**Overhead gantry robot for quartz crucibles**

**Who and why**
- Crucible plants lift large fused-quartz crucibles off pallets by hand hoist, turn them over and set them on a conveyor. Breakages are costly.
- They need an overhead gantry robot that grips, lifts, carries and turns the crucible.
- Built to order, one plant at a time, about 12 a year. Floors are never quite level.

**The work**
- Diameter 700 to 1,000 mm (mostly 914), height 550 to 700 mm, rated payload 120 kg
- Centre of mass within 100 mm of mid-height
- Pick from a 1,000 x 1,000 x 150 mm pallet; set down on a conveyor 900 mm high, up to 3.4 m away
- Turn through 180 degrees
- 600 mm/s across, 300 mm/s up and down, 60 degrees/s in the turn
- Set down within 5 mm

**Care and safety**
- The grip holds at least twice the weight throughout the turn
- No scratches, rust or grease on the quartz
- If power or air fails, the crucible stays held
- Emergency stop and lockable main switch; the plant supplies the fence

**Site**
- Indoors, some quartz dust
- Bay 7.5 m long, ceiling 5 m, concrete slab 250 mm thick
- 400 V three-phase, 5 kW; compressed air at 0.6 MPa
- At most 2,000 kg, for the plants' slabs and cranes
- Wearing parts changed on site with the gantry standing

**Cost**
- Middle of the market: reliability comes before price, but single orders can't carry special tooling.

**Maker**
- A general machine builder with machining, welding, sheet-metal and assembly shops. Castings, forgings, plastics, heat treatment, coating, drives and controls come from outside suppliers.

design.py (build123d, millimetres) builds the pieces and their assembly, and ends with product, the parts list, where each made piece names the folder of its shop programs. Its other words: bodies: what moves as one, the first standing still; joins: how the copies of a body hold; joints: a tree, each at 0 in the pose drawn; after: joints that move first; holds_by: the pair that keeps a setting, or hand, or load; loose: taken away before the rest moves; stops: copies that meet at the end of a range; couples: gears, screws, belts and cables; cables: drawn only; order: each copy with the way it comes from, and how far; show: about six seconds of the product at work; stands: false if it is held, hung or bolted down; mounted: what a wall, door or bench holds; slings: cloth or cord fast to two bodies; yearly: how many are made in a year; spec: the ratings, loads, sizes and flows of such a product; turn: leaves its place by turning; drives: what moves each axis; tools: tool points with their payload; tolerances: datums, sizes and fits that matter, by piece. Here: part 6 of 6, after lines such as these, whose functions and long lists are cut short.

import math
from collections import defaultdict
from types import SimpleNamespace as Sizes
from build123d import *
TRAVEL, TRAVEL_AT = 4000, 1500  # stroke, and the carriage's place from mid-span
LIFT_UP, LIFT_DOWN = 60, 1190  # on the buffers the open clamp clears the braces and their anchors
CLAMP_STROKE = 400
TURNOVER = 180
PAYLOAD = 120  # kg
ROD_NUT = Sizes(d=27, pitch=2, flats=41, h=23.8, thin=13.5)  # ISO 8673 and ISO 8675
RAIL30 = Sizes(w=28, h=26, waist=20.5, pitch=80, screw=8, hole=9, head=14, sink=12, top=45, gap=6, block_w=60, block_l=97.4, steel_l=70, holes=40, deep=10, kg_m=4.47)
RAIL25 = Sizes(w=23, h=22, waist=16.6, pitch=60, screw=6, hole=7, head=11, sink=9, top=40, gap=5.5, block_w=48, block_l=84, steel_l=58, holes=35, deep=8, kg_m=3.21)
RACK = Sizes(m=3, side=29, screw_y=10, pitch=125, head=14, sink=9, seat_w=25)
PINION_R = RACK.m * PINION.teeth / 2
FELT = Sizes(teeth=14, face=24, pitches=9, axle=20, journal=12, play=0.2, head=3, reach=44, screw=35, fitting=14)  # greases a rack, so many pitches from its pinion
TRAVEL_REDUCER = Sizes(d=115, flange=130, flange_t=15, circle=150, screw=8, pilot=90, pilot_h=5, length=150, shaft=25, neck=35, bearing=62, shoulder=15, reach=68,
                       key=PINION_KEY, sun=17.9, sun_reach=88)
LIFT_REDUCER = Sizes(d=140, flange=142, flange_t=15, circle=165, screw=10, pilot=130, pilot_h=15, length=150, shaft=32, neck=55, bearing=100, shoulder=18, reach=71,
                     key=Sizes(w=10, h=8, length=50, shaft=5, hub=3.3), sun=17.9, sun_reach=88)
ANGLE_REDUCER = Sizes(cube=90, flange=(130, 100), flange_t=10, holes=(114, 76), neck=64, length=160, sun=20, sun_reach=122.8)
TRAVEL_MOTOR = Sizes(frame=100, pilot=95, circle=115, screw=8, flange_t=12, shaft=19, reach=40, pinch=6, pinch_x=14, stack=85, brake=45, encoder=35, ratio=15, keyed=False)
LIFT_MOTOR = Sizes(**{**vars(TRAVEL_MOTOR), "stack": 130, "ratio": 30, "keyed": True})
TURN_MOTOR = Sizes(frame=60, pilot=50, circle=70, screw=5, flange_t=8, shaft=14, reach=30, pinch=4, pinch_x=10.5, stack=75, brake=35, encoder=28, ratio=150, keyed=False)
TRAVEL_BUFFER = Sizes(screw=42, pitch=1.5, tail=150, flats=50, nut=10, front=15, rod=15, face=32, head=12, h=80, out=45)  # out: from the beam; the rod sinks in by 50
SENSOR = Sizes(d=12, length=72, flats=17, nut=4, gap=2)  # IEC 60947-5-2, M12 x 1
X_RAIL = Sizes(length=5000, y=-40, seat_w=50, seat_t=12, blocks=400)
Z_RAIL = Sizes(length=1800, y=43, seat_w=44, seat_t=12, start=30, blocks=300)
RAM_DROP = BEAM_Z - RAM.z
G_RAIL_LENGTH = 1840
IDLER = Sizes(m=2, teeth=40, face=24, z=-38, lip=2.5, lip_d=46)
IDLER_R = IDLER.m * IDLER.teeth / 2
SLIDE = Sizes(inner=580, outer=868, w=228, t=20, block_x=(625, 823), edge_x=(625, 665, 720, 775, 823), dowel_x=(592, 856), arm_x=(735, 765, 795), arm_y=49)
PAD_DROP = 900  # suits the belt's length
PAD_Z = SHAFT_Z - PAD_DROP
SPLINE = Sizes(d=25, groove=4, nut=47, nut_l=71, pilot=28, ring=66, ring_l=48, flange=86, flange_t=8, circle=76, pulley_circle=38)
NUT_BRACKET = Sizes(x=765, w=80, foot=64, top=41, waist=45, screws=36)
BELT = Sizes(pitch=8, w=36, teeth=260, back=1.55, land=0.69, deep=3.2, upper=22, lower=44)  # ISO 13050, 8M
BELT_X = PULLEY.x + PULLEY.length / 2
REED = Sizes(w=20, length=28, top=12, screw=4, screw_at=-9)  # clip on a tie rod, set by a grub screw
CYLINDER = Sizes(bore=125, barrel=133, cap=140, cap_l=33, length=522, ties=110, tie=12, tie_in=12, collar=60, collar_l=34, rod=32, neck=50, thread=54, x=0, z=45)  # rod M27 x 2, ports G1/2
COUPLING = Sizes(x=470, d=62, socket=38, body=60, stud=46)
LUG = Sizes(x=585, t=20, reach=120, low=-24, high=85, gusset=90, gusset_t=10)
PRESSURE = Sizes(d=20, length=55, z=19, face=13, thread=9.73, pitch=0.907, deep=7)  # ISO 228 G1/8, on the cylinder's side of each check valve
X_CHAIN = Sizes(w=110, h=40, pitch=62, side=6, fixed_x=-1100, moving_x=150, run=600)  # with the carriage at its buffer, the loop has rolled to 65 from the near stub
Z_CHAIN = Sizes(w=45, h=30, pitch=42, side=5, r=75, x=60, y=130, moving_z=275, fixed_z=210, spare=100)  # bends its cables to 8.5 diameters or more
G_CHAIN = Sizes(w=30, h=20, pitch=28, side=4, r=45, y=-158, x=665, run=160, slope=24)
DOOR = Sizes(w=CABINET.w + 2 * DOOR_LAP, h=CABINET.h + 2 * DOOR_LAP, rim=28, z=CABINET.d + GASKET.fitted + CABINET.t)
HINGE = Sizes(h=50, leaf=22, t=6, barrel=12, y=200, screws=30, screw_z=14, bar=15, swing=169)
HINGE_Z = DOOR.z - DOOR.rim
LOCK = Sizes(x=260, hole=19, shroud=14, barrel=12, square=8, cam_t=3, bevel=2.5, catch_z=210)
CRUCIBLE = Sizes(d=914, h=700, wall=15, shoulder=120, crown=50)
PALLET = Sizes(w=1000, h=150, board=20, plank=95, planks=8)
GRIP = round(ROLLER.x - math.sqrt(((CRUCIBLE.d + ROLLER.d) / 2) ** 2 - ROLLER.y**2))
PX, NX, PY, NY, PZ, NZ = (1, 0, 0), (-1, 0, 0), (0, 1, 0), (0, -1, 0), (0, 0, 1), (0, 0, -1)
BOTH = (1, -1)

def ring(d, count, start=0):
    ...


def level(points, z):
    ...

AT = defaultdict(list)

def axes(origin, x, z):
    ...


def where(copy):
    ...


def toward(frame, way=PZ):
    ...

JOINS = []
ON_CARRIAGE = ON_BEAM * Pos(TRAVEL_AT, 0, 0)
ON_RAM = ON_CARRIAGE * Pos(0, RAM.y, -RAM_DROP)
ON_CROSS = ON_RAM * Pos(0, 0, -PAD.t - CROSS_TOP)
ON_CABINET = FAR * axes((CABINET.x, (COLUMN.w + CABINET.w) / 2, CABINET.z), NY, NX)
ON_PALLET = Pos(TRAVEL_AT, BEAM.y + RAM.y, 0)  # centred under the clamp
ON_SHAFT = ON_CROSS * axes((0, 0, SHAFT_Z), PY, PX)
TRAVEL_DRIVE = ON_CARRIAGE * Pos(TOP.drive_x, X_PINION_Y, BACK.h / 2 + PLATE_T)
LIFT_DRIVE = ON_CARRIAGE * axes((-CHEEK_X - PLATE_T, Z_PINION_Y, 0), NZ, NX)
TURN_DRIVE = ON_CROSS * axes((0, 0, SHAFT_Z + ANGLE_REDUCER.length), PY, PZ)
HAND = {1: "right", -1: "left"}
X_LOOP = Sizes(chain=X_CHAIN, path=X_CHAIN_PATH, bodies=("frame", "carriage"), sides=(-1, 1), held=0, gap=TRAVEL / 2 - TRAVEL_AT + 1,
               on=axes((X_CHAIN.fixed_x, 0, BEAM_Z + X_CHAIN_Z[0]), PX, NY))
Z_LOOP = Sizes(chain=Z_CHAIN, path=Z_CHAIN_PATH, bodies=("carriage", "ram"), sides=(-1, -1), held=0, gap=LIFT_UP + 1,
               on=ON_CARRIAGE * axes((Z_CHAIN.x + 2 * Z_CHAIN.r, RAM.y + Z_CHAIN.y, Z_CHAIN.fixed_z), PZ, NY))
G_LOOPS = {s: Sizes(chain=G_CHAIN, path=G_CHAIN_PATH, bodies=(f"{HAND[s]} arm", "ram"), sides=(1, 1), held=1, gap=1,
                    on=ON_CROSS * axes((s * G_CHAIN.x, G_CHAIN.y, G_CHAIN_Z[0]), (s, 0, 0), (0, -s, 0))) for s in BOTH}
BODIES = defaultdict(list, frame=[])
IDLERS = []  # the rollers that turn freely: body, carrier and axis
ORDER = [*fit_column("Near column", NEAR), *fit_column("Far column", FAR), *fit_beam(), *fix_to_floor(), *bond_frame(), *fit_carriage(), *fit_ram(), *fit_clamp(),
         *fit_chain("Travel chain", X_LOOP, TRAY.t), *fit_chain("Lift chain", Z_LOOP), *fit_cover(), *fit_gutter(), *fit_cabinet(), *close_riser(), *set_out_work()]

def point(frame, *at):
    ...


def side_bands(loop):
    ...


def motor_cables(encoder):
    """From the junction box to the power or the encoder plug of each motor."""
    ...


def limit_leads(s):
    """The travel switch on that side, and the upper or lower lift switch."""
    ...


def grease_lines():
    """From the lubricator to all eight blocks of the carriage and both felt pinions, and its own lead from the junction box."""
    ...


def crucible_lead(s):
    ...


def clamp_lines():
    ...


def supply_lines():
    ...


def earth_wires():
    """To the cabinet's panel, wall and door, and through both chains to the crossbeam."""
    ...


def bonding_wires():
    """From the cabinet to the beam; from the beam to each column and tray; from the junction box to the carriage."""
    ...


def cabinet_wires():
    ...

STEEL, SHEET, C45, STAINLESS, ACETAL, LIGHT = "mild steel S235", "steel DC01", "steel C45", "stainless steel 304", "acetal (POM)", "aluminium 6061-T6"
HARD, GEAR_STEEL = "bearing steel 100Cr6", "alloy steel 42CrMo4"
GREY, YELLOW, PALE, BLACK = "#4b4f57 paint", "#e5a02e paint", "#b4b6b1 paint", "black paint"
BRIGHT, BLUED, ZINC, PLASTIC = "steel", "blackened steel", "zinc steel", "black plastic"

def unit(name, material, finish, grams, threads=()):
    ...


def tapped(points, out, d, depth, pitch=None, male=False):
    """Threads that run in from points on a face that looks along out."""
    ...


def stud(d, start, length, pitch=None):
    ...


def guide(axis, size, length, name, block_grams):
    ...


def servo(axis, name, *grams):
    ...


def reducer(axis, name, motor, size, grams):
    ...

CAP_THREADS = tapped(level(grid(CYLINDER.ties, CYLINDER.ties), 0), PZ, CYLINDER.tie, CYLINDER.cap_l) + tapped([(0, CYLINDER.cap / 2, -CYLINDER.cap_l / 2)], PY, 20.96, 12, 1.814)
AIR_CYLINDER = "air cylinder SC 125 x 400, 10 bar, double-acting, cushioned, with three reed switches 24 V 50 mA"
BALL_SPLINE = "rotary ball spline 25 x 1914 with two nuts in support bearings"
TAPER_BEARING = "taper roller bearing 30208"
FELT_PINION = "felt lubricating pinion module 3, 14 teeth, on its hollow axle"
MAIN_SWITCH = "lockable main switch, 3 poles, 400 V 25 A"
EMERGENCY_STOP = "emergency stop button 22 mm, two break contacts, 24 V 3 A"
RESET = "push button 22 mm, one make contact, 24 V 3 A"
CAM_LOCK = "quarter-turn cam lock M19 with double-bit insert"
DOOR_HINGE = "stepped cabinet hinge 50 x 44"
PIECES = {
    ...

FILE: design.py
    # 710 kg at 0.6 m/s bring 128 J, the rotor 22 J, and the drive's peak thrust over the buffer's stroke 200 J.
    "Travel buffer": unit("hydraulic shock absorber M42 x 1.5, stroke 50, 500 J, with lock nut", C45, BLUED, 1500, stud(TRAVEL_BUFFER.screw, 0, TRAVEL_BUFFER.tail, TRAVEL_BUFFER.pitch)),
    "Large grommet": unit("split five-way cable grommet 40", "rubber EPDM", "black rubber", 17),  # its skins close on thinner cables and over free ways
    "Small grommet": unit("cable grommet 16", "rubber EPDM", "black rubber", 2),

    **guide("Travel", RAIL30, X_RAIL.length, "profile rail guide HGR30 with HGH30CA blocks", 880),
    **guide("Lift", RAIL30, Z_RAIL.length, "profile rail guide HGR30 with HGH30CA blocks", 880),
    **guide("Clamp", RAIL25, G_RAIL_LENGTH, "profile rail guide HGR25 with self-lubricating HGH25CA blocks", 510),
    "Travel rack": unit("gear rack module 3, 29 x 29 x 4241, teeth hardened and ground", C45, BLUED, 24200),  # laid in butted lengths, drawn as one
    "Lift rack": unit("gear rack module 3, 29 x 29 x 1414, teeth hardened and ground", C45, BLUED, 8060),
    "Pinion": unit("spur pinion module 3, 20 teeth, bore 25, case-hardened and ground", "case-hardening steel 16MnCr5", BLUED, 700),
    "Lift pinion": unit("spur pinion module 3, 20 teeth, bore 32, case-hardened and ground", "case-hardening steel 16MnCr5", BLUED, 660),
    "Felt pinion": unit(FELT_PINION, "felt", "white fabric", 12),
    "Felt axle": unit(FELT_PINION, STEEL, ZINC, 70, tapped([(0, 0, FELT.reach)], PZ, 8, 14)),
    "Grease screw": unit("hollow screw M8 with a fitting for 4 mm tube", STEEL, ZINC, 22, stud(8, 0, FELT.screw)),
    **reducer("Travel", "planetary reducer 115, 15:1, 230 N m, 6 kN radial", TRAVEL_MOTOR, TRAVEL_REDUCER, (4800, 2800, 400)),
    # The lift pinion asks 150 N m and 5.3 kN radial at rest, 360 N m and 12.8 kN at the drive's peak, 300 N m and 10.6 kN when the brake stops a descent.
    **reducer("Lift", "planetary reducer 140 with taper roller output and keyed input, 30:1, 600 N m, 16 kN radial", LIFT_MOTOR, LIFT_REDUCER, (9000, 5000, 500)),
    **reducer("Turn", "right-angle planetary reducer 90 with hollow output, 150:1, 130 N m, 210 N m peak", TURN_MOTOR, ANGLE_REDUCER, (4400, 1300, 300)),
    "Shrink disc": unit("shrink disc clamp 30 x 60, 300 N m on a 25 shaft", GEAR_STEEL, BLUED, 300),
    **servo("Travel", "AC servo motor 400 V 1 kW, 3.2 N m, 3000 rpm, with 24 V brake and absolute encoder", 2600, 1100, 900, 200),
    **servo("Lift", "AC servo motor 400 V 2 kW, 6.4 N m, 3000 rpm, with 24 V brake 15 N m and absolute encoder", 4200, 1800, 1000, 200),
    **servo("Turn", "AC servo motor 400 V 400 W, 1.27 N m, 3000 rpm, with 24 V brake 1.3 N m and absolute encoder", 800, 400, 350, 80),
    "Spline shaft": unit(BALL_SPLINE, HARD, BRIGHT, 7000),
    "Spline nut": unit(BALL_SPLINE, HARD, BRIGHT, 750, tapped(level(ring(SPLINE.pulley_circle, 6), 0), PZ, 5, 10)),
    "Spline ring": unit(BALL_SPLINE, HARD, BRIGHT, 640),
    "Belt": unit(f"timing belt HTD {BELT.teeth * BELT.pitch}-8M, carbon cord, cut {BELT.w} wide", "rubber CR", "black rubber", 360),
    "Upper pulley": unit(f"timing pulley HTD 8M, {BELT.upper} teeth, flanged", C45, BLUED, 430),
    "Lower pulley": unit(f"timing pulley HTD 8M, {BELT.lower} teeth, flanged", C45, BLUED, 2590),
    "Taper bearing cup": unit(TAPER_BEARING, HARD, BRIGHT, 139),
    "Taper bearing cone": unit(TAPER_BEARING, HARD, BRIGHT, 281),
    **{f"{name} bearing {side} ring": {"bought": f"BEARING {size}"} for name, size in (("End", 6804), ("Idler", 6205), ("Roller", 6003)) for side in ("outer", "inner")},
    "Shaft seal": unit("shaft seal DIN 3760 A 40 x 62 x 7", "rubber NBR", "black rubber", 22),
    "End seal": unit("end cover seal 62 x 7", "rubber NBR", "black rubber", 28),

    "Cylinder front cap": unit(AIR_CYLINDER, "aluminium A380", BLACK, 1600, CAP_THREADS),
    "Cylinder rear cap": unit(AIR_CYLINDER, "aluminium A380", BLACK, 1400, CAP_THREADS),
    "Cylinder barrel": unit(AIR_CYLINDER, LIGHT, "aluminium", 2000),
    "Cylinder tie rod": unit(AIR_CYLINDER, C45, ZINC, 420, [thread for start in (0, CYLINDER.length - 2 * CYLINDER.cap_l + CYLINDER.tie_in) for thread in stud(CYLINDER.tie, start, CYLINDER.tie_in)]),
    "Piston rod": unit(AIR_CYLINDER, C45, "chrome", 4700, stud(ROD_NUT.d, CYLINDER.neck + CLAMP_STROKE + CYLINDER.thread, CYLINDER.thread, ROD_NUT.pitch)),
    "Reed switch": unit(AIR_CYLINDER, LIGHT, BLACK, 20, tapped([(0, REED.top, REED.screw_at)], PY, REED.screw, REED.top - CYLINDER.tie / 2)),
    "Floating joint": unit("floating rod coupling M27 x 2", C45, BLUED, 1900,
                           tapped([(0, 0, 0)], NZ, ROD_NUT.d, COUPLING.socket, ROD_NUT.pitch) + stud(ROD_NUT.d, LUG.x - COUPLING.x + COUPLING.stud, COUPLING.stud, ROD_NUT.pitch)),
    "Check valve": unit("pilot-operated check valve with throttle and gauge port, G1/2, 10 bar", "brass C360", "chrome", 160,
                        stud(20.96, 0, 10, 1.814) + tapped([(-PRESSURE.face, 0, PRESSURE.z)], NX, PRESSURE.thread, PRESSURE.deep + 1, PRESSURE.pitch)),
    "Pressure sensor": unit("pressure sensor G1/8, 10 bar, with an adjustable switching output, 24 V 20 mA", STAINLESS, "stainless steel", 60, stud(PRESSURE.thread, 0, PRESSURE.deep, PRESSURE.pitch)),
    "Dump valve": unit("monitored safety exhaust valve 3/2 with soft start, 24 V 4 W, 10 bar", LIGHT, BLACK, 700),
    "Clamp valve": unit("solenoid valve 5/3, spring-centred, centre exhausted, with silencers, 24 V 2 x 3 W, 10 bar", LIGHT, BLACK, 900),
    "Regulator": unit("precision air regulator with gauge and pressure switch, 10 bar", LIGHT, BLACK, 450),
    "Air unit": unit("air filter and regulator with lockable shut-off, 10 bar", LIGHT, BLACK, 950),
    "Lubricator": unit("grease pump 125 ml with ten metered outlets, 24 V 5 W", "PA6", PLASTIC, 700),
    "Middle bellows": unit("folded way cover of coated fabric on PVC stiffeners, 228 x 57 x 1160", "fabric", "black fabric", 700),
    "End bellows": unit("folded way cover of coated fabric on PVC stiffeners, 228 x 57 x 482", "fabric", "black fabric", 300),
    **{f"{axis} chain{part}": unit(f"plastic cable chain {chain.w} x {chain.h} with end brackets", "PA6-GF30", PLASTIC, chain.w if part else grams)
       for axis, chain, grams in (("Travel", X_CHAIN, 7500), ("Lift", Z_CHAIN, 1000), ("Clamp", G_CHAIN, 160)) for part in ("", " end")},

    "Limit switch": unit("inductive proximity switch M12, range 4 mm, 24 V 10 mA", "brass C360", "chrome", 40, stud(SENSOR.d, SENSOR.length, SENSOR.length, 1)),
    "Switch nut": unit("sensor lock nut M12 x 1", "brass C360", "chrome", 5, tapped([(0, 0, 0)], NZ, SENSOR.d, SENSOR.nut, 1)),
    "Crucible sensor": unit("diffuse photoelectric sensor M12, 24 V 20 mA", "brass C360", "chrome", 40, stud(SENSOR.d, SENSOR.length, SENSOR.length - SENSOR.nut - 2, 1)),
    "Junction box": unit("junction box IP65 with terminals and glands, 400 V 20 A", LIGHT, PALE, 1300),
    "Sensor box": unit("sensor and valve distributor M12, 24 V 2 A", "PA6", PLASTIC, 160),
    **{piece: unit(name, "PC-ABS", finish, grams) for piece, name, finish, grams in (
        ("Travel drive", "servo drive 400 V 1 kW, 3.5 A, 11 A peak, with safe torque off", PLASTIC, 1800),
        ("Lift drive", "servo drive 400 V 2 kW, 8.4 A, 20 A peak, with safe torque off", PLASTIC, 2700),
        ("Turn drive", "servo drive 400 V 500 W, 1.9 A, 5.5 A peak, with safe torque off", PLASTIC, 1200),
        ("Breaker", "circuit breaker, 3 poles, 400 V C16", "white plastic", 350),
        ("Contactors", "two safety contactors 400 V 18 A, coils 24 V", "grey plastic", 900),
        ("Power supply", "power supply 400 V to 24 V 10 A", "grey plastic", 1000),
        ("Controller", "motion controller with 24 inputs and 16 outputs, 24 V 15 W", PLASTIC, 600),
        ("Safety relay", "two-channel safety relay with seven safety contacts, 24 V 5 W", "yellow plastic", 450),
        ("Circuit protector", "electronic fuse module 24 V, eight channels of 0.5 to 4 A", "grey plastic", 300),
        ("Signal terminals", "double-deck terminal strip, 24 V 6 A", "grey plastic", 180),
        ("Terminals", "terminal strip with earth terminals, 400 V 32 A", "grey plastic", 200))},
    "Braking resistor": unit("braking resistor 60 ohm 300 W with thermal cut-out", LIGHT, "aluminium", 800),
    "Mains filter": unit("three-phase mains filter 400 V 16 A", LIGHT, "aluminium", 900),
    "Isolator knob": unit(MAIN_SWITCH, "PA6", "red plastic", 50, stud(22, 0, 14, 1.5)),
    "Isolator": unit(MAIN_SWITCH, "PA6", PLASTIC, 190, tapped([(0, 0, 0)], PZ, 22, 14, 1.5)),
    "Stop button": unit(EMERGENCY_STOP, "PA6", "red plastic", 50, stud(22, 0, 47, 1.5)),
    "Stop contacts": unit(EMERGENCY_STOP, "PA6", PLASTIC, 50, tapped([(0, 0, 0)], PZ, 22, 47, 1.5)),
    "Start button": unit(RESET, "PA6", "blue plastic", 30, stud(22, 0, 47, 1.5)),
    "Start contacts": unit(RESET, "PA6", PLASTIC, 50, tapped([(0, 0, 0)], PZ, 22, 47, 1.5)),
    "Fan": unit("axial fan 120 x 120 x 38, 24 V 7 W, 185 m3/h", "PBT-GF30", PLASTIC, 300),
    "Vent filter": unit("fan grille 120 with filter mat and gasket", "ABS", "grey plastic", 70),
    "Gland": unit("cable gland M25 x 1.5", "PA6", PLASTIC, 20, stud(25, 0, 10, 1.5)),
    "Gland nut": unit("gland lock nut M25 x 1.5", "PA6", PLASTIC, 3, tapped([(0, 0, 0)], NZ, 25, 6, 1.5)),
    "Earth lug": unit("earth ring terminal M5, 6 mm2, with toothed lock washer", "copper", ZINC, 3),
    "Door seal": unit("self-adhesive EPDM foam gasket 15 x 6", "foam", "black rubber", 25),
    "Cabinet leaf": unit(DOOR_HINGE, STEEL, BLACK, 100),
    "Door leaf": unit(DOOR_HINGE, STEEL, BLACK, 50, tapped([(HINGE.screw_z, s * HINGE.screws / 2, 0) for s in BOTH], NZ, 4, HINGE.t)),
    "Lock": unit(CAM_LOCK, "zinc", "chrome", 80, stud(LOCK.hole, 0, DOOR.z - LOCK.catch_z, 1)),
    "Lock barrel": unit(CAM_LOCK, "zinc", BLACK, 35, tapped([(0, 0, -LOCK.cam_t)], NZ, 5, 15)),
    "Lock cam": unit(CAM_LOCK, STEEL, ZINC, 18),
    "Lock nut": unit("panel nut M19 x 1", STEEL, ZINC, 7, tapped([(0, 0, 0)], NZ, LOCK.hole, 4, 1)),

    "Crucible": {**unit("fused quartz crucible, 36 inch", "glass", "#e4e0de plastic", 74000), "prop": True},
    "Pallet": {**unit("wooden pallet 1000 x 1000", "pine", "pine", 18000), "prop": True},
}


# ================================================================ how it moves
def slide(name, on, body, at, axis, low, high):
    return {"name": name, "type": "slide", "on": on, "moves": body, "at": at, "axis": list(axis), "range": [low, high]}


def spins(body, on, frame):
    return {"name": body, "type": "hinge", "on": on, "moves": body, "at": point(frame, 0, 0, 0), "axis": toward(frame)}


def geared(axis, motor, drive):
    return {"follows": f"{axis.lower()} rotor", "drive": drive, "ratio": motor.ratio, "between": [f"{axis} reducer input-1", f"{axis} reducer output-1"], "unit": True}


def servo_drive(axis, rated, peak, speed):
    return {"joint": axis.lower(), "by": [f"{axis} motor stator-1", f"{axis} motor rotor-1"], "rated": rated, "peak": peak, "speed": speed, "brake": True}


TRAVEL_LOW, TRAVEL_HIGH = -TRAVEL / 2 - TRAVEL_AT, TRAVEL / 2 - TRAVEL_AT
GRIP_Z = PALLET.h + CRUCIBLE.h / 2
PICK = point(ON_CROSS, 0, 0, PAD_Z)[2] - GRIP_Z
CLAMP_PULL = 6200  # N
CONVEYOR = Sizes(travel=-3000, lift=-300)

product = {
    "name": "Overhead gantry robot for quartz crucibles",
    "yearly": 12,
    "pieces": PIECES,
    "bodies": dict(BODIES),
    "joins": JOINS,
    "order": ORDER,
    # Each pair is screwed together before coating, has its dowel holes drilled and reamed through both pieces, and stays a set.
    "tolerances": {"together": [*[["Back plate", mate] for mate in ("Top plate", "Bottom plate", "Left cheek", "Right cheek")],
                                ["Ram flange", "Cross pad"], ["Slide", "Arm top"], ["Slide", "Drive cheek"], ["Pad hub", "Pad bow"]]},
    "joints": [
        slide("travel", "frame", "carriage", point(ON_CARRIAGE, 0, X_RAIL.y, 0), PX, TRAVEL_LOW, TRAVEL_HIGH),
        spins("travel pinion", "carriage", TRAVEL_DRIVE),
        spins("travel rotor", "carriage", TRAVEL_DRIVE * Pos(0, 0, TRAVEL_REDUCER.length)),
        slide("lift", "carriage", "ram", point(ON_RAM, 0, Z_RAIL.y, RAM_DROP), PZ, -LIFT_DOWN, LIFT_UP),
        spins("lift pinion", "carriage", LIFT_DRIVE),
        spins("lift rotor", "carriage", LIFT_DRIVE * Pos(0, 0, LIFT_REDUCER.length)),
        slide("clamp", "ram", "right arm", point(ON_CROSS, sum(SLIDE.block_x) / 2, 0, 0), NX, 0, CLAMP_STROKE),
        slide("left clamp", "ram", "left arm", point(ON_CROSS, -sum(SLIDE.block_x) / 2, 0, 0), PX, 0, CLAMP_STROKE),
        spins("idler", "ram", ON_CROSS * Pos(0, 0, IDLER.z)),
        {**spins("right pad", "right arm", ON_SHAFT * Pos(0, -PAD_DROP, BELT_X)), "name": "turn", "range": [0, TURNOVER]},
        spins("left pad", "left arm", ON_SHAFT * Pos(0, -PAD_DROP, -BELT_X)),
        *[spins(f"{HAND[s]} pulley", f"{HAND[s]} arm", ON_SHAFT * Pos(0, 0, s * NUT_BRACKET.x)) for s in BOTH],
        spins("cross shaft", "ram", ON_SHAFT),
        spins("turn rotor", "ram", TURN_DRIVE),
        *[spins(*idler) for idler in IDLERS],
        {**spins("door", "frame", ON_CABINET * axes((-(DOOR.w + HINGE.barrel) / 2 - 1, 0, HINGE_Z), PX, NY)), "range": [0, HINGE.swing], "after": {"lock": 90}, "holds_by": ["Lock cam-1", "Door catch-1"]},
        {**spins("lock", "door", where("Lock-1")), "range": [0, 90], "holds_by": ["Lock-1", "Lock barrel-1"]},
        {**slide("pallet", "frame", "pallet", point(ON_PALLET, 0, 0, 0), NY, 0, PALLET.w), "loose": True},
        {**slide("crucible", "carriage", "crucible", point(ON_PALLET, 0, 0, GRIP_Z), PZ, 0, PICK), "type": "turn-slide", "about": list(PX), "loose": True, "after": {"crucible.slide": PICK}},
    ],
    "stops": [
        {"joint": "travel", "at": TRAVEL_HIGH, "between": ["Cover-1", "Travel buffer-1"]},
        {"joint": "travel", "at": TRAVEL_LOW, "between": ["Striker-2", "Travel buffer-2"]},
        {"joint": "lift", "at": -LIFT_DOWN, "between": ["Stop bar-1", "Buffer-1"]},
        {"joint": "lift", "at": LIFT_UP, "between": ["Stop plate-1", "Buffer-3"]},
        {"joint": "clamp", "at": 0, "between": ["Piston rod-1", "Cylinder front cap-1"]},
        {"joint": "clamp", "at": CLAMP_STROKE, "between": ["Piston rod-1", "Cylinder rear cap-1"]},
    ],
    "couples": [
        {"follows": "travel pinion", "drive": "travel", "ratio": -math.degrees(1 / PINION_R), "between": ["Pinion-1", "Travel rack-1"]},
        geared("Travel", TRAVEL_MOTOR, "travel pinion"),
        {"follows": "lift pinion", "drive": "lift", "ratio": math.degrees(1 / PINION_R), "between": ["Lift pinion-1", "Lift rack-1"]},
        geared("Lift", LIFT_MOTOR, "lift pinion"),
        {"follows": "travel felt", "drive": "travel", "ratio": -math.degrees(2 / (RACK.m * FELT.teeth)), "between": ["Felt pinion-1", "Travel rack-1"]},
        {"follows": "lift felt", "drive": "lift", "ratio": math.degrees(2 / (RACK.m * FELT.teeth)), "between": ["Felt pinion-2", "Lift rack-1"]},
        {"follows": "idler", "drive": "clamp", "ratio": math.degrees(1 / IDLER_R), "between": ["Idler-1", "Centring rack-1"]},
        {"follows": "left clamp", "drive": "idler", "ratio": math.radians(IDLER_R), "between": ["Centring rack-2", "Idler-1"]},
        {"follows": "right pulley", "drive": "turn", "between": ["Upper pulley-1", "Lower pulley-1"], "belt": "Belt-1"},
        {"follows": "cross shaft", "drive": "right pulley", "ratio": 1, "between": ["Spline shaft-1", "Spline nut-1"]},
        {"follows": "left pulley", "drive": "cross shaft", "ratio": 1, "between": ["Spline nut-2", "Spline shaft-1"]},
        {"follows": "left pad", "drive": "left pulley", "between": ["Lower pulley-2", "Upper pulley-2"], "belt": "Belt-2"},
        geared("Turn", TURN_MOTOR, "cross shaft"),
    ],
    "drives": [
        servo_drive("Travel", 1400, 4000, 600),
        servo_drive("Lift", 5700, 12000, 300),
        {"joint": "clamp", "by": ["Cylinder barrel-1", "Piston rod-1"], "rated": CLAMP_PULL, "peak": 6800, "speed": 50},  # at 0.6 MPa; each arm gets half
        servo_drive("Turn", 200, 300, 60),
    ],
    "tools": [{"on": "Cross pad-1", "at": point(ON_CROSS, 0, 0, PAD_Z), "payload_kg": PAYLOAD}],
    "slings": [["Middle bellows-1", "right arm", "left arm"], ["End bellows-1", "ram", "right arm"], ["End bellows-2", "ram", "left arm"]],
    # Mains, 3 x 400 V 16 A, cord 5 x 2.5 mm2: terminals, main switch, breaker, filter, two contactors in series, three drives.
    #   Panel, cabinet, door, beam, both columns, both trays, carriage and crossbeam each have an earth screw and a 4 mm2 wire of their own.
    # 24 V 10 A from the power supply, in eight branches of the circuit protector (load, trip): fan (0.3, 1 A); lift, turn and travel drive, each for its
    #   logic and its brake output (1.5, 3 A; 0.8, 2 A; 1.3, 2 A); sensors (0.2, 1 A); controller with the clamp valve and the lubricator (1.2, 2 A);
    #   safety relay and contactor coils (0.7, 2 A); dump valve (0.2, 1 A). No core is under 0.14 mm2, which bears 2 A; the lift's branch is 0.75 mm2.
    #   The fan runs with the supply and carries the cabinet's 310 W away at a rise of 11 K.
    # Air, 0.6 to 0.8 MPa: air unit and dump valve on the far column, travel and lift chains, regulator, valve, check valves, cylinder. Each check valve is
    #   opened by a pilot hose from the other line, so both shut when the lines are vented. The regulator sets the grip to three times the
    #   weight at a friction of 0.5: 0.48 MPa and 2.5 kN a side for a 96 kg crucible, 0.6 MPa and 3.1 kN for the rated 120 kg.
    # The lift starts only when the middle reed switch is on, the rod side's pressure sensor reads the set pressure and the cap side's none. Both sensors
    #   read the trapped air and stay live after a stop; a fall of a tenth raises the line's alarm.
    # Travel motor (2.8 A, 9 A peak) and lift motor (5.6 A, 17 A peak) each hang on their own drive by a 12 mm chain cable of 4 x 1.5 + 2 x 0.75 mm2, the
    #   turn motor (1.4 A, 4.5 A peak) by an 8 mm one of 4 x 0.5 + 2 x 0.25 mm2. The pair is for the brake, which the drive's brake output releases; each
    #   encoder reaches its drive by a screened cable of 6 cores. Before the guard is freed, the lift drive tries its brake at the top of the stroke.
    # Four limit switches and the lubricator end in the junction box; three reed switches, two crucible sensors, two pressure sensors, the regulator's
    #   pressure switch and the valve's coils in the sensor box, and from there in the junction box; one cable of 18 cores takes them to the signal terminals.
    # The stop button and the cell's guard switches open both channels of the safety relay: the contactors drop, the drives lose torque, the brakes close.
    #   Its contacts also lie between the controller and both coils of the clamp valve, which centres, and ahead of the dump valve, which vents the
    #   supply: either way the check valves shut and the arms stand. The start button resets it. The cable in the second gland brings the guard's
    #   contacts and the line's signals.
    "cables": [*supply_lines(), *earth_wires(), *bonding_wires(), *cabinet_wires(), *motor_cables(False), *motor_cables(True), *clamp_lines(), *grease_lines(),
               *[line for s in BOTH for line in (*limit_leads(s), crucible_lead(s))],
               *[band for loop in (X_LOOP, Z_LOOP, *G_LOOPS.values()) for band in side_bands(loop)]],
    "show": [
        {"move": {"lift": -PICK}, "seconds": 1.2},
        {"move": {"clamp": GRIP}, "seconds": 0.8},
        {"move": {"lift": 0, "crucible.slide": PICK}, "seconds": 1.2},
        {"move": {"travel": CONVEYOR.travel, "turn": TURNOVER, "crucible.turn": TURNOVER}, "seconds": 2.6},
        {"move": {"lift": CONVEYOR.lift, "crucible.slide": PICK + CONVEYOR.lift}, "seconds": 0.8},
    ],
    "stands": False,
    "mounted": [f"{name}-{k + 1}" for name in ("Anchor stud", "Column grout", "Brace grout") for k in range(len(AT[name]))],
    "spec": {"grams": 1600000, "volts": 400, "watts": 5000,
             "loads": [{"on": f"Pad hub-{k + 1}", "newtons": CLAMP_PULL / 2, "way": [s, 0, 0]} for k, s in enumerate(BOTH)]
             + [{"on": f"Pad hub-{k + 1}", "newtons": round(PAYLOAD * 9.81 / 2), "way": list(NZ)} for k in range(2)]},
}
